**Background**

Machine builders want to add a robot arm to their own cells for pick and place, machine tending and light assembly, beside people and without a fence. We supply them with a six-axis collaborative arm. They bolt it down, fit their own gripper and service it with their own fitters. The control box exists already.

**Goals**

- Carry 5 kg at a reach of 850 mm from the base axis.
- Turn every joint 360° each way, at up to 180°/s.
- Return to a taught point within 0.1 mm.
- Stop and hold the full load at full reach when power is cut.
- Let a fitter exchange a failed joint on site within an hour, with ordinary hand tools.
- Make 1,500 a year at no more than €7,000 each, without the control box.

**Constraints**

- Mass: at most 22 kg with the cable, so that two people can mount it.
- Foot: within a 170 mm circle, on four M8 screws and two 8 mm pins, all on a 132 mm circle.
- Tool face: ISO 9409-1-50-4-M6, with an eight-pin M8 connector beside it.
- Supply: 48 V and a serial bus from the control box, 12 A at most, about 200 W in a typical program. The box's cable is 6 m long and 8 mm thick, and leaves the foot sideways.
- No wires outside the arm between foot and tool connector.
- Indoor factories, 5 to 40 °C, IP54.
- Safety to ISO 10218-1, with contact forces to ISO/TS 15066.
- The maker is a machining and assembly firm for drives. It neither cuts gears nor winds motors, and has €250,000 for tooling.

---

**What the shoulder has to hold**

The shoulder sets the scale. The payload alone asks 5 × 9.81 × 0.85 = 42 N m. With the arm's own weight I estimate 100 N m, and 7.5 N m at the first wrist joint. Both are to be confirmed by weighing.

I could keep the motors near the base and drive the wrist by belts, which lightens the arm. But belts have to cross two turning joints, and a fitter would have to tension them. I put motor, gear, brake, encoders and drive into each joint instead, as a closed module with an output at one end and a side port for its neighbour.

One module size would be simplest. But gear and motor weigh 2.12 kg in the size that the shoulder needs and 0.59 kg in the size that the wrist needs. Three large ones at the wrist add 4.6 kg, which is 4.6 × 9.81 × 0.82 = 37 N m more at the shoulder and takes the arm past 22 kg. Six sizes would need three times the dies and moulds. Two sizes, three of each, make 4,500 housings a year per die.

A planetary gear with 3 arcminutes of play would lose 0.7 mm at 850 mm. I buy strain wave gears with crossed roller bearings, sizes 25 and 14. With the toothed ring as output they give 101:1. I allow 108 and 11 N m on average, 150 and 28 N m at peak. At 75% efficiency the shoulder motor gives 100 / (101 × 0.75) = 1.32 N m, of 1.4 rated. At 180°/s it runs at 3,030 rpm, where 0.12 N m/A means 38 V of back EMF on a 48 V supply.

**Tubes and the folded arm**

The upper arm is 425 mm between axes and the forearm 392.25 mm. A forearm in one plane with the upper arm would stop early, so it steps back 121.35 mm. That leaves 40.85 mm between the tubes.

The upper tube is 6061 aluminium, 86 mm across with a 4 mm wall. Even 233 N m, when a joint is forced against its brake, gives only 13 MPa at its bored ends, so stiffness decides. A 60 × 4 mm tube would bend three times as much. Its flanges are welded on, then both ends are machined in one fixture. The forearm tube, 75 × 2.5 mm, is glued over a 35 mm spigot on the elbow casting and 22 mm on the wrist flange, with a radial screw at each end should the glue fail. The elbow bend is cast in A356 round a sand core, because its passage is wider than its ends.

The housings are die cast in A380. Milling each from a block would waste most of the metal, and the price won't bear that. The gear and stator seats and the faces are machined afterwards. The barrel is 3 mm thick over the large gear. The rear rim is slanted, low on the side away from the port, so a key reaches the encoder rings from there. Polypropylene caps close it over foam gaskets.

**One turn each way with the wires inside**

Slip rings would allow endless turning, but nobody asked for that, and six of them cost money. Plain wires can twist if they have length. Each module is hollow: a stainless tube, fixed to the output flange, runs through the motor axle and keeps the wires off it. From the tied grommet to the tube's mouth, 123 mm lie on the axis in a large joint. A full turn taken there alone is 360 / 0.123 = 2,930°/m, of the 3,440 that AWG24 bears. In the small joint it is 3,710 of 3,950 for AWG26. That is close, so the wires lie loose and the free run is longer, 140 mm or more.

Each pole is four AWG24 wires up to the elbow, 3 A each at 12 A. Beyond it two AWG26 suffice, 2 A each at 4 A, behind a 5 A fuse.

The same tube brings the output's angle back to the encoder. At 850 mm, 0.1 mm is 24 arcseconds, or 0.7° at the motor. So the motor's magnet ring gives the fine angle, and the output's ring only tells which turn the motor is on. Over 360° each way both readings come twice, so the controller must also store which turn the joint is on. That is still to be worked out. I leave out torque sensors for the sake of the price and estimate contact force from motor current.

**A brake that gives way**

A spring-applied disc brake would hold, but it is heavy, and its coil must work against a strong spring all day. I use a two-armed star on the axle and a pin that drops between its arms. A solenoid lifts the pin 2.5 mm and holds it on 1 W. The whole friction stack takes 7 mm of axle.

The star can't be keyed to the axle: a stop at full speed would then send its whole blow through the gear. It sits between spring rings and a washer. In the large joint 430 N on two faces at 15 mm radius, with friction of 0.10 to 0.16, slips at 1.29 to 2.06 N m. A shim shifts that by up to 17% and sets each large brake to 1.5 to 1.73 N m. That is at least 1.5 × 101 = 152 N m at the joint. With the gear's friction I expect 202 to 233 N m, under the gear's momentary 284. The spring rings are 0.53 mm thick for this. At 0.5 mm they would give 360 N, which at the low friction holds 1.08 × 101 = 109 N m, or 127 with the thickest shim.

With the pin down, two arms leave up to 1.8° of joint movement before the catch, or 26 mm at full reach. Four would halve that but make the star heavier, and the star's own inertia is what strikes the pin: with 6.8 kg mm² instead of 4.1, the arm that is caught at full speed would bear 1,200 MPa instead of 930.

**Getting a joint off**

Ordinary flange screws would lie under the neighbouring housing. So hexagon screws stay in the port, and the output flange has keyholes that pass over their heads and twist under them, by 9° or 11°. A spanner enters through the gap under the housing. At 4 N m an M4 clamps with about 4 / (0.2 × 0.004) = 5 kN. Ten of them at 51 mm radius hold 10 × 5,000 × 0.15 × 0.051 = 380 N m by friction, over the gear's momentary 284. A dowel sets the zero of the large joints; in the small ones, one screw stands 5° out of step. At base and elbow a radial screw also stops the flange from twisting back.

The gap needs a running seal that gets out of the way. An acetal slide ring is pressed onto the flange by a squeezed rubber ring. With the rubber rolled off, the slide ring goes back into the housing and leaves 4.3 mm for a spanner 4 mm thick.

**Order of building**

Each module is built and tested on the bench: stator and rear plate first, axle, gear and output from the front, then brake, encoders and drive board from the rear. Forearm, wrists and tool flange are joined on the bench, the rest upward from the base. Wires go in while both ends of their way are open. Each cap goes on once its joint is wired.

**Check against the brief**

The model that follows doesn't yet have the elbow travel that the brief asks for, which must be settled before it is released.

- 5 kg at 850 mm: not shown yet. The shoulder needs an estimated 100 N m. Its motor gives 1.4 × 101 × 0.75 = 106 and its gear bears 108 on average, which is too close for a guess. The arm must be weighed and the gear's efficiency measured; if they use up the margin, the arm must lose weight or the large motor and gear must grow. The stretched arm reaches 425 + 392.25 + 94.65 = 912 mm. At the wrist, 3.5 N m remain, so the payload's centre may lie 70 mm beyond the tool face.
- 360° each way: missed at the elbow. Fully folded, the wrist axis would lie 32.75 mm from the shoulder axis, inside the base joint's housing. The other five joints turn fully once the arm is unfolded, the shoulder only where the stand leaves the arm room to pass. I must ask the buyer whether an elbow that stops short of 180° each way will do, since a full turn takes a new layout of forearm and wrist.
- 180°/s: to be tested under load. Peak torque at full speed would take 150 × 3.14 / 0.75 = 628 W, more than the supply's 576 W, so the controller limits the arm's current to 12 A.
- 0.1 mm: to be tested.
- Holding without power: to be tested, with the arm weighed and the slip measured. The shoulder's brake gives at least 152 N m against an estimated 100. Besides the gear's friction, that leaves 52 N m to stop a falling arm. Stopping from full speed: to be tested. The star's arms are the weak spot, since an arm that breaks drops the load: I estimate 1,200 × √(4.1 / 6.8) = 930 MPa when caught at full speed, against about 1,500 for hardened spring steel, to be tested. The blow on the pin is then about 1.1 kN. It acts 1.25 mm above the guide and bends the 4 mm stem with about 220 MPa.
- Joint exchange within an hour: to be tested.
- Mass: met on the estimate, 18.4 kg of 22 with the cable.
- Foot: met, 149 mm across where 170 are allowed, with the cable's grommet 1 mm proud of it, and with the given holes.
- Tool face and connector: met, with four M6 and a 6 mm pin hole on a 50 mm circle, a 63 mm register, a 31.5 mm recess and the eight-pin M8 plug.
- 48 V and the given cable: met. Out and back, its AWG16 cores lose 12 × 0.0132 × 12 = 1.9 V at 12 A. That leaves 46 V, and the drivers go dead under 39. 12 A, which rests on the controller's limit, and 200 W in a typical program: to be tested.
- No outside wires: met.
- IP54 and 5 to 40 °C: to be tested. The slide rings have room to grow by 60 K.
- ISO 10218-1 and ISO/TS 15066: to be tested. Force from current is coarser than a sensor, and the brake's release knob lies under the cap, behind its screws. Someone who is trapped is freed sooner by forcing the joint against its brake. At the shoulder that takes up to 233 N m, and 100 more to lift the loaded arm: 333 / 0.85 = 392 N at full reach, which two people must try out. Before the knob is pulled, the arm must be held up, since it falls once the pin is lifted. On a power cut the loaded arm can also sink about 40 mm at full reach before the pins catch: 26 from the shoulder, 13 from the elbow and 1 from the first wrist joint. Whether that can crush a hand must be worked out; if so, the star needs more arms, and stronger ones.
- €7,000 and €250,000 of tooling: not costed. Quotes for parts, dies and moulds must settle both before release. Two module sizes, cast housings, bought gears and motors, and no torque sensors or slip rings serve them.
- 1,500 a year: the processes suit it; capacity is not yet checked.

design.py (build123d, millimetres) builds the pieces and their assembly, and ends with product, the parts list, where each made piece names the folder of its shop programs. Its other words: bodies: what moves as one, the first standing still; joins: how the copies of a body hold; joints: a tree, each at 0 in the pose drawn; stops: copies that meet at the end of a range; couples: gears, screws, belts and cables; springs: their two ends; order: each copy with the way it comes from, and how far; show: about six seconds of the product at work; stands: false if it is held, hung or bolted down; mounted: what a wall, door or bench holds; yearly: how many are made in a year; spec: the ratings, loads, sizes and flows of such a product; drives: what moves each axis; tools: tool points with their payload; unit: two parts of one bought reducer or screw; harnesses: wires and cables with their ends, holds and runs, cut to length. Part 1 of 3:

FILE: design.py
"""Six-axis collaborative arm for 5 kg at 850 mm: three large and three small joint modules, two tubes, base and tool flange."""

from collections import defaultdict
from functools import cache
from math import cos, degrees, radians, sin, sqrt, tan
from types import SimpleNamespace

from build123d import *


# ---------------------------------------------------------------- axes
SHOULDER_HEIGHT = 89.2
UPPER_ARM = 425
FOREARM = 392.25
WRIST_OFFSET = 109.15  # axis 5 beside axis 1
TOOL_FACE = 82.3  # from axis 5
POSE = (160, 188, 16, 20, 78, 150)
TRAVEL, SPEED, RATIO = 360, 180, 101  # degrees each way, degrees a second, motor turns to one of the joint

# ---------------------------------------------------------------- fits and fasteners
LEAD, BREAK = 0.5, 0.3  # lead-in chamfer, broken edge
SLIP, PILOT, BOND, TIGHT = 0.02, 0.05, 0.05, 0.01  # on the radius: close fit, spigot in a milled seat, glue line, interference
SNUG = 0.005  # on the radius: the fine-bored seats that together centre the gear's cam within 0.02
PITCH = {2: 0.4, 2.5: 0.45, 3: 0.5, 4: 0.7, 6: 1}
CLEARANCE = {2.5: 2.7, 3: 3.4, 4: 4.5}
HEAD = {2.5: 4.5, 3: 5.5, 4: 7}  # ISO 4762
KEY = {2.5: 2, 3: 2.5, 4: 3}
HEXAGON, WASHER = {3: (5.5, 2), 4: (7, 2.8)}, {3: (6, 0.6), 4: (8, 0.8)}  # across and high, ISO 4017 and ISO 10673 type S
PILLAR_HEX = {2.5: 4, 3: 5.5}
PILLAR_STUD, PILLAR_THREAD = {2.5: 4, 3: 6}, 5.5
DOWEL, DOWEL_LENGTH, DOWEL_PROUD, DOWEL_ANGLE = 4, 10, 3.5, 180  # ISO 2338, on the screw circle of each large connection
SPRING_BITE = 0.35  # the preload spring, drawn free, stands this far into both its seats
DRAFT, STOCK = 1.25, 0.6  # of the die castings

# ---------------------------------------------------------------- joint modules: (large, small)
# A module's origin is where its axis crosses that of its side port: +z toward the cap, +x out of the port.
MODULE_SIZES = dict(
    name=("Large", "Small"),
    r=(58, 37.5),  # barrel and port
    port=(70.5, 46.5),  # to the port's face
    out=(65.35, 48.15),  # to the output's face
    edge=(2.2, 2.5),  # the bright edge of the output flange
    rim=(38.5, 23),  # the slanted rear rim, on the axis
    slant=(20.5, 23),
    sweep=(36, 26),  # where the blends of the tee begin on its flanks
    sweep_rear=(30, 19),
    cap_top=(68, 56),
    cap_crown=(2.5, 1.5),
    cap_shoulder=(9, 8.5),  # radius
    cap_lean=(5.5, 3),
    cap_screw_r=(48.5, 29.5),
    cap_screws=(4, 3),
    cap_pillar=(15, 10),
    wall=(3, 2.5),
    rim_spigot=(2.6, 3),  # centres the cap
    rim_land=(1.5, 1),  # outside the spigot, under the gasket
    screw=(4, 3),
    screw_length=(12, 10),
    port_screw_r=(51, 31),
    port_side_screws=(5, 4),  # on each side of a port
    port_screw_pitch=(30, 45),  # degrees
    odd_screw=(0, 5),  # degrees that one stands out of step, so that a flange without a dowel fits one way only
    port_thread=(9, 7),
    port_depth=(53, 32),  # of the port's core
    port_spread=(66, 64),  # degrees each way over which it opens into the barrel
    eye=(8.5, 6.8),  # of a keyhole
    twist=(9, 11),  # degrees from a keyhole's eye to its end
    gear_size=(25, 14),  # hat-type strain wave gear with crossed roller bearing
    gear_r=(55, 35),
    gear_length=(34, 23.5),
    gear_screws=(12, 8),
    gear_screw_r=(51, 32),
    gear_screw_length=(30, 25),
    race_r=(44, 27),
    race_start=(12, 7),
    hat=(3, 2.4),  # flange of the flexspline
    teeth_r=(32, 18),
    spline_r=(42.5, 25),
    spline_width=(10, 6),
    spline_screw_r=(38.5, 22),
    spline_screws=(16, 8),
    spline_screw_length=(22, 16),  # through flange and toothed ring, into the bearing's inner ring
    race_thread=(8, 6),
    spline_seal=(67, 37),  # O-ring bores
    hat_seal=(91, 55),
    cam_seat_r=(12, 8),
    cam_length=(14, 10),
    stator_r=(40, 25),
    air_gap_r=(24, 14.5),
    stack=(22, 14),
    end_turns=(6, 4),
    lead_angle=(-12, -18),  # where the motor's leads leave the end turns, along the axis
    lead_r=(35, 21),
    lead_slot=(9, 7),  # in the rear plate
    axle_r=(12.5, 8.5),
    axle_bore_r=(9.5, 6.5),
    rotor_seat_r=(14, 9.5),
    bearing=(6805, 6803),
    bearing_r=(18.5, 13),
    bearing_split_r=(14.4, 9.95),
    bearing_width=(7, 5),
    bore_ring=((1.5, 2.3, 0.6), (1, 1.75, 0.4)),  # snap ring behind the fixed bearing: thickness, width, depth of its groove
    preload_strip=(0.5, 0.3),  # with four waves: 145 and 57 N on the bearings
    seal_r=(16, 11.5),
    seal_width=(4, 3),
    front_plate=(3, 2.5),
    plate_screw_r=(47, 30),
    plate_screw_angles=((60, 150, 210, 300), (45, 135, 225, 315)),
    wire_way=(42, 26),  # the flat on rear plate and drive board
    clip=(1.2, 1),  # DIN 471 thickness
    clip_groove_r=(11.95, 8.1),
    shim_r=(17.5, 12),  # the brake's washers
    brake_strip=(0.53, 0.25),  # of each spring ring; the pair gives 430 and 97 N
    catch_r=(41, 26),  # the brake pin
    star_arm=((11, 3.2), (6, 2.4)),  # width at hub and tip
    star_root=(14, 8),  # radius
    slide_play=(0.3, 0.2),  # on the radius: room for the slide ring to grow by 60 K
    band_stretch=(0.5, 0.4),  # on the radius: more than the moulded flat ring strays
    tube_r=(9, 6),  # wire tube
    track_r=(30.6, 15.3),  # the encoder's master track, with poles of 1.5
    board_r=(52.5, 33.2),
    board_hole_r=(6.5, 4.5),  # the bus's plugs pass it
    grip=(10, 6),  # above the drive board, where the grommet's neck is tied onto the bus
    supply_wires=(4, 2),  # to each pole
    supply_sockets=([(-45, 3.75, 0), (16, 8.5, 0)], [(-15.5, 24, 270), (10, 2.5, 0)]),  # on the drive board: x and y of pin 1, and the way each opens
    motor_wire=("AWG16 PTFE", "AWG24 PTFE"),
    lead_pitch=(2.2, 1.4),
    lead_lengths=((48, 17, 26), (61, 16, 21)),  # of motor, brake and encoder
    shaft_tails=((32, 28), (24, 19)),  # of the bus, to power and data plug
    port_tails=((27, 21), (31, 21)),
    bus_length=(178, 140),  # free, from the grommet through the joint to the next hold
    motor_torque=((1.4, 3), (0.25, 0.7)),  # N m, rated and peak
    motor_constant=(0.12, 0.11),  # N m/A: 38 and 35 V of back EMF at full speed
    rated=(108, 11),  # N m at the output
    peak=(150, 28),
)
PEDESTAL, SPIGOT, PORT_LIP = 4, 2, 2  # output flange and the recess that takes it
GEAR_LIP = 1.5  # wall of the flange's pilot on the toothed ring
COLLAR_R, COLLAR_WALL, COLLAR_DEPTH, LOCK_HOLE = 46, 3, 9, 3.2  # under the large flange
LOCK_DEPTH, LOCK_SEAT, LOCK_SCREW, LOCK_FACE = 6, 57.7, 16, 6  # at base and elbow a radial screw goes through the collar, so that it can't twist back
BAND, BAND_SUNK = 4.8, 0.3  # the black band: flat ring and foot of the slide ring
BAND_SQUEEZE, MOUTH_WALL = 0.8, 1.3  # of the flat ring, along the axis, and the housing's edge that it bears on
SLIDE_WALL, SLIDE_LAP, SLIDE_FOOT, SLIDE_SEAT = 0.8, 2, 0.5, 6.5  # slide ring, and the seat that takes all of it but the foot
SHELF, SLEEVE_WALL, STATOR_STEP, RIB = 6, 3, 1.25, 6.5
PLATE, PLATE_SPIGOT, PLATE_LIP, PLATE_THREAD, PRELOAD_GAP = 5, 1.5, 1.5, 6, 1.5  # rear plate
CORD, GROOVE_WIDTH, GROOVE_DEPTH = 1, 1.5, 0.8  # O-rings
TUBE_WALL, TUBE_SEAT, TUBE_SEAL, BUSH_WALL, BUSH_LENGTH = 1, 5, 3, 1, 4
TUBE_PLAY, BUSH_OVER = 0.04, 0.02  # on the radius: the tube is ground under its size, the bush is sold over it inside and out (E7, r7)
EDGE_WALL, EDGE_SHANK, EDGE_ROUND = 0.5, 6, 3  # edge bush in the wire tube's mouth
AXLE_RING, RING_PLAY, RING_LAND = (1.2, 1.5, 0.4), 0.05, 1.2  # snap ring before the fixed bearing, as bore_ring; the play of both, and the metal behind the bore's
CAP_WALL, BEAD, BEAD_PROUD, SCALLOP_R, SCALLOP_BLEND = 2, 3.5, 1.5, 3.2, 1
RIDGE_WIDTH, RIDGE_PROUD = 10, 0.7  # on the tall side of the small caps
PAD_WIDTH, PAD_TOP, PAD_PROUD, PAD_ANGLE = 15, 31, 0.4, 144  # beside the ridge
GASKET, GASKET_GAP, GASKET_PROUD = 1.5, 1, 1  # closed-cell foam, squeezed by a third
RIM_PLAY = 0.25  # of the cap on its spigot

# Heights above the rear plate, the same in both sizes
BRAKE_WASHER, BRAKE_SPRINGS, STAR_AT, STAR, STAR_ARMS, AXLE_FLAT = 0.6, 1.6, 4, 1.5, 2, 0.6
BRAKE_SHIM = 0.3  # DIN 988, chosen from 0.1 to 0.5 at the slip test
BRAKE_BITE = 0.6  # drawn free, the spring rings stand this far into washer and star
AXLE_END, TUBE_END, SHORT_PILLAR, LONG_PILLAR, PILLAR_SPAN = 12, 21, 14, 23, 19
BRAKE_ANGLE, ENCODER_ANGLE, ENCODER_REACH = 98, -98, 10.7  # the encoder's pillars stand this far outside the master track
READER_ROWS, READER_HEIGHT, READER_GAP = 3.6, 0.9, 0.4  # iC-MU150: between its two rows of sensors, its package, its air gap
RING_DISC, RING_HUB, RING_SCREW = 1.5, 3.2, 3
STEM_R, CATCH_R, CATCH, CATCH_CLEAR, PIN_SPIGOT, PIN_SPIGOT_R = 2, 5, 3, 0.5, 5, 1.5
GUIDE_R, GUIDE_LENGTH = 3.5, 8  # DIN 179
SOLENOID_R, SOLENOID_LENGTH, SOLENOID_FOOT, COIL_OHMS = 6, 17.5, 1.5, 144
PLUNGER_R, PLUNGER_TOP, PLUNGER_PLAY, ROD_R, KNOB_AT, KNOB = 3, 22, 0.15, 1, 34, 1.5
SPRING_WIRE, SPRING_OUTER, SPRING_COILS, SPRING_FREE = 0.5, 7.5, 4, 10.5  # 1.35 N on the dropped pin, 2.5 N on the lifted one
TIE_POST, TIE_AT = 15, 10  # the post that the bus is tied to stands this far beside the port's axis
GROMMET_LIP, GROMMET_NECK = 1, 4
BOARD, ENCODER_BOARD = 1.6, 1
SOCKET_PITCH, SOCKET_PEGS, SOCKET_PEG_HOLE = 2.5, 9.68, 1.7  # Nano-Fit 105314, keyed and latched: odd contacts are plus, even ones minus
WRIST_OUTLET = (6, 36.5, 270)  # on the large board
ENCODER_NETS = ["+5V", "GND", "SCK", "MOSI", "MOTOR_ANGLE", "MOTOR_SELECT", "OUTPUT_ANGLE", "OUTPUT_SELECT"]
TOOL_NETS = ["AI2", "AI3", "DI1", "DI0", "POWER", "DO1", "DO0", "GND"]

# ---------------------------------------------------------------- base: four M8 and two 8 mm pins on a 132 circle
BASE_R, BASE_RIM, BASE_NECK, BASE_BOLT_R, BASE_HOLE, BASE_PIN = 74.5, 8.5, 14.5, 66, 8.5, 8
POCKET_FLOOR, POCKET_R, POCKET_FLARE = 8, 7.5, 50
BASE_FLOOR, BASE_ROOM_R, LEDGE_R, EARTH_ANGLE, EARTH_LUG, LEDGE_THREAD = 2, 46.5, 35, -60, 0.8, 6
BAY_WIDTH, BAY_ANGLES = 12, (32, 280)  # where the ledge is milled away for the loop of wires
SPLICE_AT, MOUNT_AT, MOUNT, MOUNT_HEIGHT = (-8, 22), -22, 13, 3.2  # on the floor: the cable's splices and the tie mount
CLAMP, CLAMP_AT, CLAMP_SPAN, CLAMP_WIDTH, CLAMP_SQUEEZE = 2, 39, 17, 8, 1
CABLE_ANGLE, CABLE_HEIGHT, CABLE_D, GROMMET_D, GROMMET_HEAD, GROMMET_SEAT = -102, 7.5, 8, 10, 12, 62
CABLE_SHOWN, CABLE_WAY = 244, [(125, -18), (205, -51), (275, -58)]  # the first of its 6 m, on the floor

# ---------------------------------------------------------------- tubes and elbow adapter
UPPER_R, TUBE_FLANGE, TUBE_HUB, TUBE_FILLET = 43, 4, 10, 3
UPPER_WALL, UPPER_SEAT_R, UPPER_SEAT = 4, 39.5, 10
FORE_R, FORE_COLLAR, FORE_SCREW_AT, FORE_SCREW_HOLE = 37.5, 9, 15, 4.1
FORE_WALL, FORE_SEAT_R, FORE_SEAT = 2.5, 35.5, 22
ELBOW_SEAT, ELBOW_KEY_AT = 35, 12  # the forearm's lap at the elbow, and its radial screw there
FORE_BAND, FORE_SQUEEZE = 4.7, 0.3
FORE_BORE_R, FORE_NECK_R, FORE_HOLLOW_R, FORE_WEB_TOP, FORE_BAND_R = 20, 26, 31, 12, 34.3  # forearm flange and the bore of its ring
ELBOW_END = 67
ELBOW_WALL, ELBOW_RING = 4, 12
# control points of the bend's back and crotch: (along the forearm, along the elbow axis)
ELBOW_BACK = [(-58, 56), (-58, -10), (-1, -49), (ELBOW_END, -39)]
ELBOW_CROTCH = [(58, 56), (58, 47), (60, 41), (ELBOW_END, 39)]

# ---------------------------------------------------------------- tool flange: ISO 9409-1-50-4-M6
REGISTER_R, REGISTER, RECESS_R, RECESS, TOOL_BOLT_R, TOOL_THREAD, TOOL_PIN, TOOL_PIN_DEPTH = 31.5, 6.5, 15.75, 6.5, 25, 8, 6, 6.5
TOOL_FLAT, TOOL_FLAT_WIDTH, TOOL_FLAT_CORNER = 34.5, 14.5, 1
TOOL_PLUG_AT, TOOL_PLUG_SEAT, TOOL_PLUG_WELL, TOOL_PLUG, TOOL_PLUG_PITCH = 19, 33, 11, 8, 0.5  # M8 connector, IEC 61076-2-104
TOOL_PLUG_COLLAR, TOOL_PLUG_LENGTH, TOOL_PLUG_SEAL = 1, 9, 7.5  # its collar, its barrel and the bore of its black ring
TOOL_ROOM_R, TOOL_FLOOR, TOOL_BOARD_R, TOOL_BOARD_SCREW_R, TOOL_BOARD_THREAD, TOOL_SPACER = 27, 12.5, 25.5, 20.5, 6.5, 3
TOOL_TIE, TOOL_TIE_SPAN, TOOL_TIE_HOLE = -18.5, 6.5, 3  # two holes in the tool board for the bus's tie
TOOL_SOCKET = (17.5, 11, 180)  # for 48 V


class Sizes(SimpleNamespace):
    __hash__ = object.__hash__


def module_sizes(column):
    """One column of the table, and the levels along the axis that follow from it."""
    s = Sizes(**{name: pair[column] for name, pair in MODULE_SIZES.items()})
    s.inner_r = s.r - s.wall
    s.recess_r = s.r - PORT_LIP
    s.plate_r = s.inner_r - 1.6
    s.slide_r = s.r - MOUTH_WALL - s.slide_play
    s.journal_r = s.tube_r - TUBE_PLAY
    s.port_angles = [side + (k - (s.port_side_screws - 1) / 2) * s.port_screw_pitch for side in (90, 270) for k in range(s.port_side_screws)]
    s.port_angles[1] += s.odd_screw
    s.motor_amps = round(s.motor_torque[0] / s.motor_constant, 1)
    s.z_face = -s.out
    s.z_washers = s.z_face + s.edge - WASHER[s.screw][1]
    s.z_mouth = s.z_face + s.edge + BAND
    s.z_gear = s.z_face + PEDESTAL
    s.z_hat = s.z_gear + s.gear_length
    s.z_shelf = s.z_hat + s.front_plate
    s.z_floor = s.z_shelf + SHELF
    s.z_stack = s.z_shelf + 1.5 + s.end_turns
    s.z_stack_end = s.z_stack + s.stack
    s.z_sleeve = s.z_stack_end + s.end_turns + 1.15 + PLATE_SPIGOT
    s.z_plate = s.z_sleeve + PLATE
    s.z_rear_bearing = s.z_plate - PLATE_LIP - PRELOAD_GAP - s.bearing_width
    s.z_front_bearing = s.z_shelf - s.bearing_width
    s.z_axle_ring = s.z_front_bearing - RING_PLAY - AXLE_RING[0]
    s.z_seal = s.z_axle_ring - LEAD - s.seal_width
    s.z_cam = s.z_gear + 0.5
    s.z_axle = s.z_cam + TUBE_SEAL
    s.z_tube = s.z_gear - TUBE_SEAT
    s.z_clips = (s.z_plate + STAR_AT - BRAKE_SPRINGS - BRAKE_WASHER - s.clip, s.z_plate + STAR_AT + STAR + BRAKE_WASHER + BRAKE_SHIM)
    s.z_board = s.z_plate + LONG_PILLAR
    s.z_cap_seat = s.z_board + BOARD + s.cap_pillar
    return s


LARGE, SMALL = module_sizes(0), module_sizes(1)
BASE_HEIGHT = SHOULDER_HEIGHT - LARGE.out
LEDGE = CABLE_HEIGHT + CABLE_D / 2 - CLAMP_SQUEEZE
BAY_R = BASE_ROOM_R - BAY_WIDTH / 2
CHANNEL_END = COLLAR_R - GROMMET_D / 2
STEP_BACK = LARGE.port + LARGE.out + SMALL.port + SMALL.out - WRIST_OFFSET  # from the upper tube to the forearm
ELBOW_FACE = STEP_BACK - LARGE.out
UPPER_LENGTH = UPPER_ARM - 2 * (LARGE.port + TUBE_HUB)
FORE_LENGTH = FOREARM - ELBOW_END - SMALL.port - FORE_COLLAR
TOOL_LENGTH = TOOL_FACE - SMALL.out
READER_REACH = ENCODER_REACH + READER_ROWS / 2  # the chip's middle lies between master and nonius track
MOTOR_TRACK = SHORT_PILLAR - READER_HEIGHT - READER_GAP
OUTPUT_TRACK = SHORT_PILLAR + ENCODER_BOARD + READER_HEIGHT + READER_GAP
MOTOR_RING_SCREW, OUTPUT_RING_SCREW = MOTOR_TRACK - RING_DISC - RING_HUB / 2, OUTPUT_TRACK + RING_DISC + RING_HUB / 2
GROMMETS = {"Arm grommet": (LARGE, 3.5), "Elbow grommet": (LARGE, 2.3), "Wrist grommet": (SMALL, 2.3)}  # board and bore, for bundles of 3.6 and 2.5
GUIDE_TOP = STAR_AT - CATCH_CLEAR
PIN_COLLAR, PIN_STROKE = GUIDE_TOP + CATCH, STAR + 2 * CATCH_CLEAR
LEAN = tan(radians(DRAFT))
FLIP = Rot(180, 0, 0)
UPRIGHT = (Align.CENTER, Align.CENTER, Align.MIN)


# ---------------------------------------------------------------- sketches and cutters that many pieces use
def polar(r, angle):
    return r * cos(radians(angle)), r * sin(radians(angle))


def circle_of(r, count, first):
    return [polar(r, first + k * 360 / count) for k in range(count)]


def port_screws(s, turn=0):
    return [polar(s.port_screw_r, angle + turn) for angle in s.port_angles]


def gear_screws(s):
    return circle_of(s.gear_screw_r, s.gear_screws, 180 / s.gear_screws)


def spline_screws(s):
    return circle_of(s.spline_screw_r, s.spline_screws, 180 / s.spline_screws)


def radial(r, z):
    """A place on the +x side whose z points outward."""
    return Pos(r, 0, z) * Rot(0, 90, 0)


def corners(profile):
    """The points of a closed profile; a third number chamfers that corner."""
    points = []
    for before, (r, z, *edge), after in zip([profile[-1], *profile], profile, [*profile[1:], profile[0]]):
        if not edge:
            points.append((r, z))
            continue
        for other in (before, after):
            step = Vector(other[0] - r, other[1] - z).normalized() * edge[0]
            points.append((r + step.X, z + step.Y))
    return points


def half_section(profile, rounded=(), radius=0):
    """The sketch of a profile of (radius, z), with a fillet at the rounded points."""
    with BuildSketch(Plane.XZ) as sketch:
        Polygon(*corners(profile), align=None)
        if rounded:
            fillet([sketch.vertices().sort_by_distance((*point, 0))[0] for point in rounded], radius)
    return sketch.sketch


def turned(profile):
    with BuildPart() as part:
        revolve(half_section(profile), Axis.Z)
    return part.part


def ring_profile(inner, outer, low, high, *edge):
    return [(inner, low, *edge), (outer, low, *edge), (outer, high, *edge), (inner, high, *edge)]


def drill_depth(d, thread):
    return thread + 2 * PITCH[d]


@cache
def tapped(d, thread):
    """A blind tapped hole from z = 0 down, with the drill's run-out and point."""
    core, deep = (d - PITCH[d]) / 2, drill_depth(d, thread)
    return turned([(0, 0), (d / 2, 0), (d / 2, -thread), (core, -thread), (core, -deep), (0, -deep - core * tan(radians(20)))])


def port_recess(s, z):
    """The lip, lead-in and floor that take an output flange's spigot, from the outside in."""
    return [(s.recess_r, z, BREAK), (s.recess_r, z - SPIGOT)]


def flange_spigot(s, z):
    """The spigot and the bright edge of a flange whose face lies at z, from the inside out."""
    return [(s.recess_r - PILOT, z - SPIGOT, LEAD), (s.recess_r - PILOT, z), (s.r, z, BREAK)]


def seal_groove(bore, z):
    middle = (bore + CORD) / 2
    return half_section(ring_profile(middle - GROOVE_WIDTH / 2, middle + GROOVE_WIDTH / 2, z, z + GROOVE_DEPTH))


def lock_screw_hole():
    """Spot face and M3 thread, from the underside of the screw's head."""
    return turned([(0, 3), (LOCK_FACE / 2, 3), (LOCK_FACE / 2, 0), (1.5, 0), (1.5, COLLAR_R - LOCK_SEAT), (0, COLLAR_R - LOCK_SEAT)])


DOWEL_AT, DOWEL_DEPTH = polar(LARGE.port_screw_r, DOWEL_ANGLE), DOWEL_LENGTH - DOWEL_PROUD
DOWEL_PRESS, DOWEL_SLIP = DOWEL - 2 * TIGHT, DOWEL + 2 * TIGHT  # reamed


def dowel_hole():
    """From z = 0 down; the dowel stands on its floor."""
    return turned(ring_profile(0, DOWEL_PRESS / 2, -DOWEL_DEPTH, 0))


# ---------------------------------------------------------------- housings
def slanted(z, slant, x=0):
    return Plane(Pos(x, 0, z) * Rot(0, -slant, 0))


def tee(s):
    """Barrel and port of one diameter, with stock on both faces; a tangent blend runs round each side of the port."""
    r, far = s.r, 2 * s.r
    front = SimpleNamespace(way=-1, flank=s.sweep, along=s.port - r - 1, back=-s.z_mouth - r - 0.2)
    rear = SimpleNamespace(way=1, flank=s.sweep_rear, along=6, back=1)
    with BuildPart() as barrel:
        with Locations((0, 0, s.z_mouth - STOCK)):
            Cylinder(r, 2 * s.port, rotation=(0, 0, 180), align=UPRIGHT)
        with BuildSketch(Plane.XZ):
            Polygon((0, -front.flank), (far, front.flank - 2 * (r + front.back)), (far, 2 * (r + rear.back) - rear.flank), (0, rear.flank), align=None)
        extrude(amount=far, both=True, mode=Mode.SUBTRACT)
    with BuildPart() as stub:
        with BuildSketch(Plane.YZ):
            Circle(r)
        extrude(amount=s.port + STOCK)
        with BuildSketch(Plane.XZ):
            Polygon((s.sweep, 0), (2 * (r + front.along) - s.sweep, -far), (2 * far, 0), (2 * (r + rear.along) - s.sweep, far), align=None)
        extrude(amount=far, both=True, mode=Mode.INTERSECT)
    faces = [*barrel.faces().filter_by(GeomType.CYLINDER), *barrel.faces().filter_by(Axis.Z), *stub.faces().filter_by(GeomType.CYLINDER), *stub.faces().filter_by(Axis.X)]
    quarter = [1, sqrt(0.5), 1]  # the weights of a quarter ellipse
    for y in (r, -r):
        flank = [Edge.make_line((0, y, -front.flank), (0, y, rear.flank))]
        for blend in (front, rear):
            side = [(s.sweep, y, 0), (0, y, 0), (0, y, blend.way * blend.flank)]
            crotch = [(r + blend.along, blend.way * r), (r, blend.way * r), (r, blend.way * (r + blend.back))]
            net = [[point, (x, y, z), (x, 0, z)] for point, (x, z) in zip(side, crotch)]
            faces.append(Face.make_bezier_surface(net, [[u * v for v in quarter] for u in quarter]))
            flank.append(Edge.make_bezier(*side, weights=quarter))
        faces.append(Face(Wire(flank)))
    return Solid(Shell(faces)).fix()


def rim_top(s):
    return s.rim + s.r * tan(radians(s.slant))


def pocket_r(s, z):
    """The drafted inside of the barrel behind the shelf."""
    return s.inner_r - (rim_top(s) - z) * LEAN


@cache
def rear_core(s):
    """The room round the stator's sleeve, less the ribs that take the rear plate."""
    top, seat, sleeve = rim_top(s) + s.rim_spigot + 1, s.z_sleeve + STOCK, s.stator_r + SLEEVE_WALL - LEAD
    floor = [(sleeve + (seat - s.z_floor) * LEAN, s.z_floor), (pocket_r(s, s.z_floor), s.z_floor)]
    with BuildPart() as core:
        revolve(half_section([(0, seat), (sleeve, seat), *floor, (pocket_r(s, top), top), (0, top)], floor, 1), Axis.Z)
        with BuildSketch(Plane.XY.offset(s.z_floor - 1)):
            with Locations([Rot(0, 0, angle) * Pos(s.plate_screw_r, 0) for angle in s.plate_screw_angles]):
                Rectangle(20, RIB + 2 * (seat - s.z_floor + 1) * LEAN)
        extrude(amount=seat - s.z_floor + 1, taper=DRAFT, mode=Mode.SUBTRACT)
    return core.part


@cache
def front_core(s):
    """The seats of gear and stator as cast."""
    def seat(r, low, high):
        return [(r - BREAK, low - STOCK), (r - BREAK - (high - low) * LEAN * 0.8, high - STOCK)]

    end = s.z_sleeve + 2 * STOCK
    gear, stator = seat(s.gear_r, s.z_mouth, s.z_shelf), seat(s.stator_r, s.z_shelf, s.z_stack_end)
    with BuildPart() as core:
        revolve(half_section([(0, s.z_mouth - STOCK), *gear, *stator, *seat(s.stator_r - STATOR_STEP, s.z_stack_end, end), (0, end - STOCK)], gear[1:], 1), Axis.Z)
    return core.part


@cache
def port_core(s):
    """The room in the side port between its screw bosses; it stops at the gear's wall and opens into the rear room."""
    curb, top = s.z_floor + 1.5, rim_top(s) + 1
    bosses = [*s.port_angles, DOWEL_ANGLE] if s is LARGE else s.port_angles
    with BuildPart() as core:
        for depth in (-STOCK, s.port_depth):
            with BuildSketch(Plane.YZ.offset(s.port - depth)) as section:
                Circle(s.inner_r - depth * LEAN)
                with Locations([Rot(0, 0, angle - 90) * Pos(s.port_screw_r + 4, 0) for angle in bosses]):
                    SlotCenterToCenter(8, 2 * s.screw + (depth - SPIGOT - s.port_thread) * LEAN, mode=Mode.SUBTRACT)
                fillet([v for v in section.vertices() if Vector(v.X, v.Y).length > s.inner_r - depth * LEAN - 0.01 and abs(v.Y) > 0.01], 1.5)
        loft(ruled=True)
        for side in (1, -1):
            split(bisect_by=Plane.YZ.rotated((0, 0, side * (90 - s.port_spread))))
        revolve(half_section([(0, -s.port), (s.r, -s.port), (s.r, curb), (pocket_r(s, curb), curb), (pocket_r(s, top), top), (0, top)], [(s.r, curb)], 2), Axis.Z, mode=Mode.SUBTRACT)
    return core.part


def on_slant(s, r):
    """The half axes of a circle round the barrel, on the slanted rim."""
    return r / cos(radians(s.slant)), r


def rim_spigot(s, start=0, play=0):
    """It takes a push on the cap, which the pillars could not."""
    with BuildPart() as part:
        for height in (start, s.rim_spigot + play):
            with BuildSketch(slanted(s.rim + height, s.slant)):
                Ellipse(*on_slant(s, s.r - s.rim_land + play - height * LEAN))
        loft(ruled=True)
    return part.part


@cache
def housing_skin(s):
    skin, spigot = tee(s), rim_spigot(s)
    with BuildPart() as part:
        add(skin)
        split(bisect_by=slanted(s.rim, s.slant), keep=Keep.BOTTOM)
        add(spigot)
    return part.part


def housing(s):
    """Die casting; the seats, both faces and the threads are machined."""
    skin, cores = housing_skin(s), [front_core(s), rear_core(s), port_core(s)]
    slide_r, register_r = s.r - MOUTH_WALL, s.stator_r - STATOR_STEP
    bores = [(0, s.z_mouth - 1), (s.r + 1, s.z_mouth - 1), (s.r + 1, s.z_mouth), (slide_r, s.z_mouth, BREAK), (slide_r, s.z_mouth + SLIDE_SEAT),
             (s.gear_r, s.z_mouth + SLIDE_SEAT, BREAK), (s.gear_r, s.z_shelf), (s.stator_r, s.z_shelf, LEAD), (s.stator_r, s.z_stack_end),
             (register_r, s.z_stack_end), (register_r, s.z_sleeve, BREAK), (s.plate_r + BREAK, s.z_sleeve), (s.plate_r + BREAK, s.z_sleeve + 1), (0, s.z_sleeve + 1)]
    recess = turned([(0, 1), (s.r + 1, 1), (s.r + 1, 0), *port_recess(s, 0), (0, -SPIGOT)])
    with BuildPart() as part:
        add(skin)
        for core in cores:
            add(core, mode=Mode.SUBTRACT)
        revolve(half_section(bores), Axis.Z, mode=Mode.SUBTRACT)
        with Locations(radial(s.port, 0)):
            add(recess, mode=Mode.SUBTRACT)
        with Locations(radial(s.port - SPIGOT, 0)), Locations(port_screws(s)):
            add(tapped(s.screw, s.port_thread), mode=Mode.SUBTRACT)
        if s is LARGE:
            with Locations(radial(s.port - SPIGOT, 0)), Locations(DOWEL_AT):
                add(dowel_hole(), mode=Mode.SUBTRACT)
        with Locations((0, 0, s.z_shelf)), Locations(gear_screws(s)):
            Cylinder(s.screw / 2, SHELF + 1, align=UPRIGHT, mode=Mode.SUBTRACT)
        with Locations([(*polar(s.plate_screw_r, angle), s.z_sleeve) for angle in s.plate_screw_angles]):
            add(tapped(3, PLATE_THREAD), mode=Mode.SUBTRACT)
    return part.part


# ---------------------------------------------------------------- caps and seals
def cap_screw_places(s, z):
    return [Rot(0, 0, 180 / s.cap_screws + k * 360 / s.cap_screws) * Pos(s.cap_screw_r, 0, z) for k in range(s.cap_screws)]


def scallops(s, z, r):
    """A slot from each screw outward."""
    with BuildSketch(Plane.XY.offset(z)) as slots:
        with Locations([place * Pos(5, 0) for place in cap_screw_places(s, 0)]):
            SlotCenterToCenter(10, 2 * r)
    return slots.sketch


def cap_dome(s, wall=0, proud=0):
    """Leaning wall, round shoulder and crown, above the rim. Its axis lies toward the port, so that the slanted rim is centred on the barrel."""
    lean, waist, top = tan(radians(s.cap_lean)), s.rim + GASKET_GAP + BEAD, s.cap_top - wall - 2 * proud
    r, edge = s.r + 0.2 - wall + proud, top - s.cap_crown
    corner = (r - (edge - waist) * lean, edge)
    with BuildPart() as part:
        with BuildSketch(Plane.XZ.shift_origin((s.r * lean * tan(radians(s.slant)), 0, 0))) as section:
            with BuildLine():
                Polyline((0, top), (0, 0), (r + waist * lean, 0), corner)
                TangentArc((0, top), corner, tangent=(1, 0))
            make_face()
            fillet(section.vertices().sort_by_distance((*corner, 0))[0], s.cap_shoulder - wall)
        revolve(axis=Axis(section.workplanes[0].origin, (0, 0, 1)))
        split(bisect_by=slanted(s.rim + GASKET_GAP, s.slant))
    return part.part


def scalloped_dome(s):
    """The flanks of each scallop blend into crown and shoulder."""
    dome, floor = cap_dome(s), s.z_cap_seat + CAP_WALL
    with BuildPart() as part:
        add(dome)
        extrude(scallops(s, floor, SCALLOP_R), amount=14, taper=-5, mode=Mode.SUBTRACT)
        flanks = [edge for edge in part.edges(Select.LAST) if (edge @ 0.5).Z > floor + 0.01]
        fillet([edge for edge in flanks if dome.shell().distance_to(edge @ 0.5) < 0.01], SCALLOP_BLEND)
    return part.part


@cache
def cap_skin(s):
    """The outside: dome, rim bead, a scallop through the shoulder for each screw, and on the small cap a ridge under one of them and a pad beside it."""
    dome = scalloped_dome(s)
    raised = [(cap_dome(s, proud=RIDGE_PROUD), RIDGE_WIDTH, s.z_cap_seat + CAP_WALL - BREAK, 180), (cap_dome(s, proud=PAD_PROUD), PAD_WIDTH, PAD_TOP, PAD_ANGLE)] if s is SMALL else []
    with BuildPart() as part:
        for height, proud in ((0, BEAD_PROUD), (BEAD - 1.2, BEAD_PROUD - 0.1), (BEAD - 0.4, BEAD_PROUD - 0.45), (BEAD, BEAD_PROUD - 1.1)):
            with BuildSketch(slanted(s.rim + GASKET_GAP + height, s.slant)):
                Ellipse(*on_slant(s, s.r + proud))
        loft(ruled=True)
        add(dome)
        for skin, width, top, angle in raised:
            with BuildPart():
                with BuildSketch(Plane.YZ.rotated((0, 0, angle))):
                    Trapezoid(width + 2, top, 88, align=(Align.CENTER, Align.MIN))
                extrude(amount=2 * s.r)
                add(skin, mode=Mode.INTERSECT)
    return part.part


@cache
def cap_room(s):
    """The inside, less the bosses under the scallops, with the screw holes and the seat for the housing's spigot."""
    dome, seat = cap_dome(s, CAP_WALL), rim_spigot(s, GASKET_GAP, RIM_PLAY)
    with BuildPart() as part:
        add(dome)
        extrude(scallops(s, s.z_cap_seat, SCALLOP_R + 1.5), amount=14, taper=-5, mode=Mode.SUBTRACT)
        with Locations(cap_screw_places(s, s.z_cap_seat)):
            Cylinder(CLEARANCE[3] / 2, CAP_WALL, align=UPRIGHT)
        add(seat)
    return part.part


def cap(s):
    skin, room = cap_skin(s), cap_room(s)
    with BuildPart() as part:
        add(skin)
        add(room, mode=Mode.SUBTRACT)
    return part.part


def gasket_axes(s):
    """Half axes of the outer and the inner edge."""
    return [on_slant(s, r) for r in (s.r + GASKET_PROUD, s.r - s.rim_land + 0.1)]


def gasket(s):
    outer, inner = gasket_axes(s)
    with BuildPart() as part:
        with BuildSketch():
            Ellipse(*outer)
            Ellipse(*inner, mode=Mode.SUBTRACT)
        extrude(amount=GASKET)
    return part.part


def flat_ring_profile(s):
    """40 Shore A, drawn free. Squeezed between the housing's mouth and the slide ring's foot, it seals on both and presses the foot onto the flange with about 250 or 150 N.

    The squeeze is 16%, and 7 to 25% with all sizes along the axis at their limits.
    """
    return ring_profile(s.slide_r - s.band_stretch, s.r - BAND_SUNK, SLIDE_FOOT - BAND - BAND_SQUEEZE / 2, BAND_SQUEEZE / 2)


def make_forearm_flat_ring():
    """Nothing turns here: it is squeezed by a tenth between the flanks of its groove."""
    return turned(ring_profile(FORE_BAND_R, FORE_R, -FORE_SQUEEZE, FORE_BAND + FORE_SQUEEZE))


def slide_ring_profile(s):
    bore, foot = s.slide_r - SLIDE_WALL, s.r - BAND_SUNK
    return [(bore, -BAND), (foot, -BAND), (foot, SLIDE_FOOT - BAND), (s.slide_r, SLIDE_FOOT - BAND), (s.slide_r, SLIDE_LAP), (bore, SLIDE_LAP)]


def slide_ring(s):
    """The joint's running seal: its greased foot slides on the flange, with a drag of 1.5 or 0.6 N m.

    Pushed into the housing, it leaves 4.3 for a standard open spanner, 4 thick; it is drawn forward again by its foot.
    """
    return turned(slide_ring_profile(s))


# ---------------------------------------------------------------- turned pieces of a module
def output_flange_profile(s):
    under, top, lip = s.z_face - SPIGOT, s.z_face + s.edge, s.z_gear + 2
    mouth, end, seat = s.tube_r - TUBE_WALL, s.z_face - COLLAR_DEPTH, s.journal_r + BOND
    collar = [(COLLAR_R - COLLAR_WALL, under), (COLLAR_R - COLLAR_WALL, end, BREAK), (COLLAR_R, end, LEAD), (COLLAR_R, under)] if s is LARGE else []
    return [(mouth, under, 0.8), *collar, *flange_spigot(s, s.z_face), (s.r, top), (s.spline_r + GEAR_LIP, top), (s.spline_r + GEAR_LIP, lip, BREAK),
            (s.spline_r, lip, LEAD), (s.spline_r, s.z_gear), (seat, s.z_gear, BREAK), (seat, s.z_tube), (mouth, s.z_tube)]


def keyholes(s, z):
    """They pass over the screws in a port and twist under their heads."""
    with BuildSketch(Plane.XY.offset(z)) as holes:
        with Locations(port_screws(s, s.twist)):
            Circle(s.eye / 2)
        with Locations([Rot(0, 0, angle) for angle in s.port_angles]):
            SlotArc(Edge.make_circle(s.port_screw_r, start_angle=0, end_angle=s.twist), CLEARANCE[s.screw])
    return holes.sketch


def washer_track(s):
    """The joint screws' washers lie sunk in it, which leaves the whole gap under the housing to the spanner."""
    return s.spline_r + GEAR_LIP, s.port_screw_r + s.eye / 2 + 0.1, s.z_washers, s.z_face + s.edge


def stop_slot():
    """The angles of its two centres: the end of this slot meets the dowel and so sets the joint's zero."""
    return DOWEL_ANGLE + degrees((CLEARANCE[DOWEL] - DOWEL) / 2 / LARGE.port_screw_r), DOWEL_ANGLE + LARGE.twist


def output_flange(s):
    """Screwed through the toothed ring to the output bearing, and by its keyholes to the next link."""
    with BuildPart() as part:
        revolve(half_section(output_flange_profile(s)), Axis.Z)
        revolve(seal_groove(s.spline_seal, s.z_gear - GROOVE_DEPTH), Axis.Z, mode=Mode.SUBTRACT)
        with Locations([(x, y, s.z_gear) for x, y in spline_screws(s)]):
            Hole(CLEARANCE[s.screw] / 2)
        revolve(half_section(ring_profile(*washer_track(s))), Axis.Z, mode=Mode.SUBTRACT)
        extrude(keyholes(s, s.z_face - SPIGOT), amount=SPIGOT + s.edge, mode=Mode.SUBTRACT)
        if s is LARGE:
            with BuildSketch(Plane.XY.offset(s.z_face - SPIGOT)):
                SlotArc(Edge.make_circle(s.port_screw_r, Plane.XY, *stop_slot()), CLEARANCE[DOWEL])
            extrude(amount=SPIGOT + s.edge, mode=Mode.SUBTRACT)
            with Locations(radial(COLLAR_R, s.z_face - LOCK_DEPTH)):
                Hole(LOCK_HOLE / 2, 2 * COLLAR_WALL)
    return part.part


def bore_ring_groove(s):
    thick, _, deep = s.bore_ring
    return s.bearing_r - TIGHT, s.bearing_r + deep, s.z_shelf, s.z_shelf + thick + RING_PLAY


def front_plate_profile(s):
    hub, end, seat = s.bearing_r + 2.5, s.z_seal - 1.2, s.bearing_r - TIGHT / 2
    _, groove, _, flank = bore_ring_groove(s)
    neck, top = groove + RING_LAND, flank + RING_LAND
    return [(s.axle_r + 1, end), (hub, end, LEAD), (hub, s.z_hat), (s.gear_r - SNUG, s.z_hat, BREAK), (s.gear_r - SNUG, s.z_shelf, LEAD), (neck, s.z_shelf), (neck, top, BREAK),
            (seat, top, BREAK), (seat, s.z_front_bearing), (s.seal_r, s.z_front_bearing, BREAK), (s.seal_r, s.z_seal), (s.axle_r + 1, s.z_seal)]


def gear_holes(s):
    with BuildSketch(Plane.XY.offset(s.z_gear)) as holes:
        with Locations(gear_screws(s)):
            Circle(CLEARANCE[s.screw] / 2)
    return holes.sketch


def front_plate(s):
    """Clamped under the gear; carries the seal that keeps the grease in, and the axle's fixed bearing between a shoulder and a snap ring."""
    with BuildPart() as part:
        revolve(half_section(front_plate_profile(s)), Axis.Z)
        revolve(half_section(ring_profile(*bore_ring_groove(s))), Axis.Z, mode=Mode.SUBTRACT)
        revolve(seal_groove(s.hat_seal, s.z_hat), Axis.Z, mode=Mode.SUBTRACT)
        extrude(gear_holes(s), amount=s.z_shelf - s.z_gear, mode=Mode.SUBTRACT)
    return part.part


def rear_plate_profile(s):
    seat = s.bearing_r + SNUG
    hub, spigot, under, lip = s.bearing_r + 2, s.stator_r - STATOR_STEP - SNUG, s.z_sleeve - PLATE_SPIGOT, s.z_plate - PLATE_LIP
    return [(seat, s.z_rear_bearing, BREAK), (hub, s.z_rear_bearing, BREAK), (hub, under), (spigot, under, BREAK), (spigot, s.z_sleeve),
            (s.plate_r, s.z_sleeve, BREAK), (s.plate_r, s.z_plate, BREAK), (s.axle_r + 1, s.z_plate, BREAK), (s.axle_r + 1, lip), (seat, lip)]


def brake_place(s):
    return Rot(0, 0, BRAKE_ANGLE) * Pos(s.catch_r, 0, s.z_plate)


def encoder_place(s):
    return Rot(0, 0, ENCODER_ANGLE) * Pos(s.track_r + ENCODER_REACH, 0, s.z_plate)


def post_place(s):
    return Pos(s.wire_way - 2.3, TIE_POST, s.z_plate)


def lead_slot(s):
    """Its two centres: over the root of the motor's leads, and outside the plate's flat."""
    return polar(s.lead_r, s.lead_angle), polar(s.wire_way + s.lead_slot, s.lead_angle)


def pillar_pair(place, z=0):
    return [place * Pos(0, side * PILLAR_SPAN / 2, z) for side in (1, -1)]


def short_pillar_places(s):
    return [*pillar_pair(brake_place(s)), *pillar_pair(encoder_place(s)), post_place(s)]


def rear_plate(s):
    """Takes the brake pin's guide and all pillars. Its bearing is greased and free to slide, so that the wave spring keeps the preload as the housing warms."""
    with BuildPart() as part:
        revolve(half_section(rear_plate_profile(s)), Axis.Z)
        split(bisect_by=Plane.YZ.offset(s.wire_way), keep=Keep.BOTTOM)
        with BuildSketch(Plane.XY.offset(s.z_plate)):
            SlotArc(Edge.make_line(*lead_slot(s)), s.lead_slot)
        extrude(amount=-PLATE - PLATE_SPIGOT, mode=Mode.SUBTRACT)
        with Locations([(*polar(s.plate_screw_r, angle), s.z_plate) for angle in s.plate_screw_angles]):
            Hole(CLEARANCE[3] / 2)
        with Locations(cap_screw_places(s, s.z_plate)):
            Hole(3 / 2)
        with Locations(short_pillar_places(s)):
            Hole(2.5 / 2)
        with Locations(brake_place(s)):
            Hole(GUIDE_R - TIGHT)
    return part.part


def axle_profile(s, stock=0):
    """Stock is what the lathe leaves on the ground seats."""
    cam, journal, rotor = s.cam_seat_r + 1.5 * TIGHT + stock, s.axle_r + TIGHT / 2 + stock, s.rotor_seat_r - SLIP
    end, collar, bush = s.z_plate + AXLE_END, s.rotor_seat_r + 1.5, s.tube_r + BUSH_WALL
    return [(s.axle_bore_r, s.z_axle, BREAK), (cam, s.z_axle, LEAD + stock), (cam, s.z_cam + s.cam_length), (journal, s.z_cam + s.cam_length, 0.2), (journal, s.z_shelf),
            (rotor, s.z_shelf), (rotor, s.z_stack - 2), (collar, s.z_stack - 2, BREAK), (collar, s.z_stack, BREAK), (rotor, s.z_stack),
            (rotor, s.z_rear_bearing, BREAK), (journal, s.z_rear_bearing), (journal, end, BREAK + stock), (bush, end, BREAK), (bush, end - BUSH_LENGTH), (s.axle_bore_r, end - BUSH_LENGTH)]


def clip_grooves(s):
    """DIN 471; the springs press each ring against the outer flank."""
    return [(s.z_clips[0], s.z_clips[0] + s.clip + 0.1), (s.z_clips[1] - 0.1, s.z_clips[1] + s.clip)]


def axle_ring_groove(s):
    return s.axle_r - AXLE_RING[2], s.axle_r + 1, s.z_axle_ring, s.z_front_bearing


def axle(s):
    """Two flats at its rear end drive the brake's washers, so that nothing slips on the circlips."""
    with BuildPart() as part:
        revolve(half_section(axle_profile(s)), Axis.Z)
        revolve(half_section(ring_profile(*axle_ring_groove(s))), Axis.Z, mode=Mode.SUBTRACT)
        for low, high in clip_grooves(s):
            revolve(half_section(ring_profile(s.clip_groove_r, s.axle_r + 1, low, high)), Axis.Z, mode=Mode.SUBTRACT)
        with BuildSketch(Plane.XY.offset(s.z_clips[0])):
            with PolarLocations(s.axle_r, 2):
                Rectangle(2 * AXLE_FLAT, 2 * s.axle_r)
        extrude(amount=AXLE_END, mode=Mode.SUBTRACT)
    return part.part


def wire_tube_profile(s):
    """Drawn tube, ground outside and hard chromed for bush and seal. It keeps the wires off the axle and brings the output's angle back to the encoder."""
    bore, seat, end = s.tube_r - TUBE_WALL, s.journal_r, s.z_plate + TUBE_END
    return [(bore, s.z_tube, 0.2), (seat, s.z_tube, BREAK), (seat, end, BREAK), (bore, end, 0.4)]


def star_outline(s):
    """Only two arms keep it light, and their taper and wide roots spread the blow: caught at full speed, they bear 930 or 610 MPa at most."""
    hub, tip, (root, end) = s.shim_r + 0.5, s.catch_r - STEM_R - 0.4, s.star_arm
    start = root + (root - end) * (hub - s.axle_r) / (tip - hub)
    with BuildSketch() as outline:
        Circle(hub)
        with PolarLocations(0, STAR_ARMS):
            Polygon((s.axle_r, -start / 2), (tip, -end / 2), (tip, end / 2), (s.axle_r, start / 2), align=None)
        fillet(outline.vertices().sort_by_distance((0, 0, 0))[:2 * STAR_ARMS], s.star_root)
    return outline.sketch


def star_bore_r(s):
    return s.axle_r + 0.12


def star_wheel(s):
    """Turns with the axle by the spring rings' friction, and slips when the pin catches an arm."""
    outline = star_outline(s)
    with BuildPart() as part:
        with BuildSketch():
            add(outline)
            Circle(star_bore_r(s), mode=Mode.SUBTRACT)
        extrude(amount=STAR)
    return part.part


def washer_bore(s):
    """Its radius, and the distance of its flats from the axis."""
    return s.axle_r + 0.05, s.axle_r + 0.05 - AXLE_FLAT


def brake_washer(s):
    bore, flat = washer_bore(s)
    with BuildPart() as part:
        with BuildSketch():
            Circle(s.shim_r)
            with BuildSketch(mode=Mode.SUBTRACT):
                Circle(bore)
                Rectangle(2 * flat, 2 * s.shim_r, mode=Mode.INTERSECT)
        extrude(amount=BRAKE_WASHER)
    return part.part


def brake_pin_profile(stock=0):
    """Its head stands among the star's arms, with a square edge that they can't cam up; lifted, only the stem does, which they pass. The spigot goes into the plunger."""
    stem, head, spigot = STEM_R - SLIP + stock, CATCH_R + stock, PIN_SPIGOT_R + TIGHT + stock
    low, high = GUIDE_TOP - GUIDE_LENGTH, PIN_COLLAR + PIN_SPIGOT
    return [(0, low), (stem, low, BREAK + stock), (stem, GUIDE_TOP), (head, GUIDE_TOP), (head, PIN_COLLAR), (spigot, PIN_COLLAR), (spigot, high, BREAK + stock), (0, high)]


def make_brake_pin():
    return turned(brake_pin_profile())


def make_pin_spring():
    return turned(ring_profile(SPRING_OUTER / 2 - SPRING_WIRE, SPRING_OUTER / 2, 0, SHORT_PILLAR - PIN_COLLAR))


# ---------------------------------------------------------------- boards
def drive_board_outline(s):
    """Round, with a flat for the wires, notches for the solenoid and the encoder's cable, and a hole for the bus."""
    with BuildSketch() as outline:
        Circle(s.board_r)
        split(bisect_by=Plane.YZ.offset(s.wire_way), keep=Keep.BOTTOM)
        with Locations(Rot(0, 0, BRAKE_ANGLE) * Pos(s.catch_r + 10, 0)):
            SlotCenterToCenter(20, 2 * SOLENOID_R + 2, mode=Mode.SUBTRACT)
        with Locations(Rot(0, 0, ENCODER_ANGLE) * Pos(s.track_r + ENCODER_REACH + 7, 0)):
            RectangleRounded(21, 11, 2, mode=Mode.SUBTRACT)
        Circle(s.board_hole_r, mode=Mode.SUBTRACT)
    return outline.sketch


def encoder_board_outline():
    """Its tongue lies between the two magnet rings, with a reader on each face."""
    side = PILLAR_SPAN / 2 + 3.5
    with BuildSketch() as outline:
        Polygon((4, -side), (4, side), (-5, side), (-READER_REACH - 4, 6), (-READER_REACH - 4, -6), (-5, -side), align=None)
        fillet(outline.vertices(), 2)
    return outline.sketch


def tool_board_outline():
    with BuildSketch() as outline:
        Circle(TOOL_BOARD_R)
        split(bisect_by=Plane.YZ.offset(TOOL_BOARD_SCREW_R), keep=Keep.BOTTOM)
        with Locations((TOOL_TIE, 0)), GridLocations(TOOL_TIE_SPAN, 0, 2, 1):
            Circle(TOOL_TIE_HOLE / 2, mode=Mode.SUBTRACT)
    return outline.sketch


ENCODER_HOLES = [(0, PILLAR_SPAN / 2), (0, -PILLAR_SPAN / 2)]
TOOL_BOARD_HOLES = circle_of(TOOL_BOARD_SCREW_R, 2, 90)


def drive_board_holes(s):
    return circle_of(s.cap_screw_r, s.cap_screws, 180 / s.cap_screws)


def board(outline, thickness, holes, d, sockets=()):
    with BuildPart() as part:
        extrude(outline, amount=thickness)
        with Locations(holes):
            Hole((d + 0.2) / 2)
        for (x, y, angle), columns in sockets:
            with Locations(Pos(x, y) * Rot(0, 0, angle)), Locations((SOCKET_PEGS, 0), (SOCKET_PEGS, (1 - columns) * SOCKET_PITCH)):
                Hole(SOCKET_PEG_HOLE / 2)
    return part.part


def drive_board(s, *outlets):
    return board(drive_board_outline(s), BOARD, drive_board_holes(s), 3, [*[(place, s.supply_wires) for place in s.supply_sockets], *outlets])


def make_encoder_board():
    return board(encoder_board_outline(), ENCODER_BOARD, ENCODER_HOLES, 2.5)


def make_tool_board():
    return board(tool_board_outline(), BOARD, TOOL_BOARD_HOLES, 2.5, [(TOOL_SOCKET, SMALL.supply_wires)])

# ---------------------------------------------------------------- base, tubes, elbow adapter, tool flange
def base_profile():
    return [(0, 0), (BASE_R, 0, LEAD), (BASE_R, BASE_RIM), (LARGE.r, BASE_NECK), (LARGE.r, BASE_HEIGHT, BREAK), *port_recess(LARGE, BASE_HEIGHT),
            (BASE_ROOM_R, BASE_HEIGHT - SPIGOT, BREAK), (BASE_ROOM_R, LEDGE), (LEDGE_R, LEDGE, LEAD), (LEDGE_R, BASE_FLOOR), (0, BASE_FLOOR)]


def bolt_pocket():
    """Round a bolt on the x axis: the outer end and the start of one flank, then of the other."""
    start = Vector(BASE_BOLT_R, 0) + Vector(*polar(POCKET_R, 90 + POCKET_FLARE))
    end = start + Vector(*polar(22, POCKET_FLARE))
    return [(end.X, end.Y), (start.X, start.Y), (start.X, -start.Y), (end.X, -end.Y)]


CLAMP_HOLES = [(0, CLAMP_SPAN / 2), (0, -CLAMP_SPAN / 2)]
LEDGE_HOLES = [*[(CLAMP_AT, y) for _, y in CLAMP_HOLES], polar(CLAMP_AT, EARTH_ANGLE)]


def make_base():
    """The cable leaves along +x, through a channel in the ledge that takes its clamp and the earth screw."""
    with BuildPart() as part:
        revolve(half_section(base_profile()), Axis.Z)
        with BuildSketch(Plane.XY.offset(POCKET_FLOOR)):
            with PolarLocations(0, 4, 45):
                Polygon(*bolt_pocket(), align=None)
            with PolarLocations(BASE_BOLT_R, 4, 45):
                Circle(POCKET_R)
        extrude(amount=BASE_HEIGHT, mode=Mode.SUBTRACT)
        with PolarLocations(BASE_BOLT_R, 4, 45):
            Hole(BASE_HOLE / 2)
        with PolarLocations(BASE_BOLT_R, 2, 90):
            Hole(BASE_PIN / 2)
        with Locations((0, 0, BASE_HEIGHT - SPIGOT)), Locations(port_screws(LARGE)):
            add(tapped(LARGE.screw, LARGE.port_thread), mode=Mode.SUBTRACT)
        with Locations((*DOWEL_AT, BASE_HEIGHT - SPIGOT)):
            add(dowel_hole(), mode=Mode.SUBTRACT)
        with Locations(radial(BASE_R, CABLE_HEIGHT)):
            CounterBoreHole(GROMMET_D / 2, GROMMET_HEAD / 2, BASE_R - GROMMET_SEAT, BASE_R - CHANNEL_END)
        with BuildSketch(Plane.XY.offset(LEDGE)):
            SlotCenterPoint((LEDGE_R, 0), (CHANNEL_END, 0), GROMMET_D)
        extrude(amount=CLAMP_SQUEEZE - CABLE_D, mode=Mode.SUBTRACT)
        with BuildSketch(Plane.XY.offset(LEDGE)):
            SlotArc(Edge.make_circle(BAY_R, Plane.XY, *BAY_ANGLES), BAY_WIDTH)
            for angle in BAY_ANGLES:
                SlotCenterPoint(polar(LEDGE_R, angle), polar(BAY_R, angle), BAY_WIDTH)
        extrude(amount=BASE_FLOOR - LEDGE, mode=Mode.SUBTRACT)
        with Locations([(x, y, LEDGE) for x, y in LEDGE_HOLES]):
            add(tapped(3, LEDGE_THREAD), mode=Mode.SUBTRACT)
        with Locations(radial(LOCK_SEAT, BASE_HEIGHT - LOCK_DEPTH)):
            add(lock_screw_hole(), mode=Mode.SUBTRACT)
    return part.part


def make_cable_clamp():
    with BuildPart() as part:
        with BuildSketch():
            SlotCenterToCenter(CLAMP_SPAN, CLAMP_WIDTH, rotation=90)
            with Locations(CLAMP_HOLES):
                Circle(CLEARANCE[3] / 2, mode=Mode.SUBTRACT)
        extrude(amount=CLAMP)
    return part.part


def tube_profile(r, wall, seat_r, seat, far_seat, length):
    return [(seat_r, 0, BREAK), (r, 0, 0.2), (r, length, 0.2), (seat_r, length, BREAK), (seat_r, length - far_seat - 1), (r - wall, length - far_seat - 1), (r - wall, seat + 1), (seat_r, seat + 1)]


def upper_tube_profile():
    return tube_profile(UPPER_R, UPPER_WALL, UPPER_SEAT_R, UPPER_SEAT, UPPER_SEAT, UPPER_LENGTH)


def forearm_tube_profile():
    return tube_profile(FORE_R, FORE_WALL, FORE_SEAT_R, FORE_SEAT, ELBOW_SEAT, FORE_LENGTH)


def make_upper_tube():
    return turned(upper_tube_profile())


def tube_flange_profile(stock=0):
    """Stock is what the lathe leaves on face and spigot."""
    bore, seat, end = UPPER_SEAT_R - 3, UPPER_SEAT_R - BOND, TUBE_HUB + UPPER_SEAT
    face = [(min(r + stock, LARGE.r), z - stock, *edge) for r, z, *edge in flange_spigot(LARGE, 0)]
    return [(bore, -SPIGOT - stock, 1 + stock), *face, (LARGE.r, TUBE_FLANGE, 1), (UPPER_R, TUBE_FLANGE), (UPPER_R, TUBE_HUB), (seat, TUBE_HUB), (seat, end, LEAD), (bore, end, 1)]


def make_tube_flange():
    """TIG welded to the upper tube over its seat, which backs the root; the seam is dressed flush. Face, spigot and holes are cut after welding, both ends in one fixture."""
    with BuildPart() as part:
        revolve(half_section(tube_flange_profile(), [(UPPER_R, TUBE_FLANGE)], TUBE_FILLET), Axis.Z)
        with Locations(port_screws(LARGE)):
            Hole(CLEARANCE[LARGE.screw] / 2)
        with Locations(Pos(*DOWEL_AT, -SPIGOT) * FLIP):
            Hole(DOWEL_SLIP / 2, DOWEL_PROUD + LEAD)
    return part.part


def forearm_keys(r):
    """The radial screws at the wrist and at the elbow, which clock the tube while its glue sets and hold it should the glue fail."""
    return [radial(r, FORE_SCREW_AT - FORE_COLLAR), Rot(0, 0, -90) * radial(r, FORE_LENGTH - ELBOW_KEY_AT)]


def make_forearm_tube():
    """z = 0 is the wrist end."""
    with BuildPart() as part:
        revolve(half_section(forearm_tube_profile()), Axis.Z)
        with Locations(forearm_keys(FORE_R)):
            Hole(FORE_SCREW_HOLE / 2, 2 * FORE_WALL)
    return part.part


def forearm_flange_profile():
    s, seat, end = SMALL, FORE_SEAT_R - BOND, FORE_COLLAR + FORE_SEAT
    return [(FORE_BORE_R, -SPIGOT, 1), *flange_spigot(s, 0), (s.r, FORE_COLLAR, 0.2), (seat, FORE_COLLAR), (seat, end, LEAD),
            (FORE_HOLLOW_R, end, BREAK), (FORE_HOLLOW_R, FORE_WEB_TOP), (FORE_BORE_R, FORE_WEB_TOP, 1)]


def make_forearm_flange():
    """Bonded into the tube and keyed by a radial screw. The wrist comes off at its keyholes, as at every joint; the groove takes screw heads and spanner."""
    s = SMALL
    with BuildPart() as part:
        revolve(half_section(forearm_flange_profile()), Axis.Z)
        revolve(half_section(ring_profile(FORE_NECK_R, s.r + 1, s.edge, s.edge + FORE_BAND)), Axis.Z, mode=Mode.SUBTRACT)
        extrude(keyholes(s, -SPIGOT), amount=SPIGOT + s.edge, mode=Mode.SUBTRACT)
        with Locations(radial(FORE_R, FORE_SCREW_AT)):
            Hole(4 / 2, FORE_R - FORE_HOLLOW_R + 1)
    return part.part


def elbow_sections(wall=0, steps=8):
    """Circles that span from the back to the crotch."""
    back, crotch = (Edge.make_bezier(*[(x, 0, z) for x, z in points]) for points in (ELBOW_BACK, ELBOW_CROTCH))
    sections = []
    for k in range(steps + 1):
        a, b = back @ (k / steps), crotch @ (k / steps)
        plane = Plane((a + b) / 2, x_dir=b - a, z_dir=(a - b).cross(Vector(0, 1, 0)))
        sections.append(Face(Wire([Edge.make_circle((b - a).length / 2 - wall, plane, start, start + 90) for start in range(0, 360, 90)])))
    return sections


def elbow_skin(stock=0):
    """The bend and its spigot; +x runs along the forearm and +z toward the elbow joint."""
    with BuildPart() as part:
        loft(elbow_sections())
        with BuildSketch(Plane.YZ.offset(ELBOW_END)):
            Circle(FORE_SEAT_R - BOND + stock)
        extrude(amount=ELBOW_SEAT + stock)
        if not stock:
            chamfer(part.edges().sort_by(Axis.X)[-1], 2 * LEAD)
    return part.part
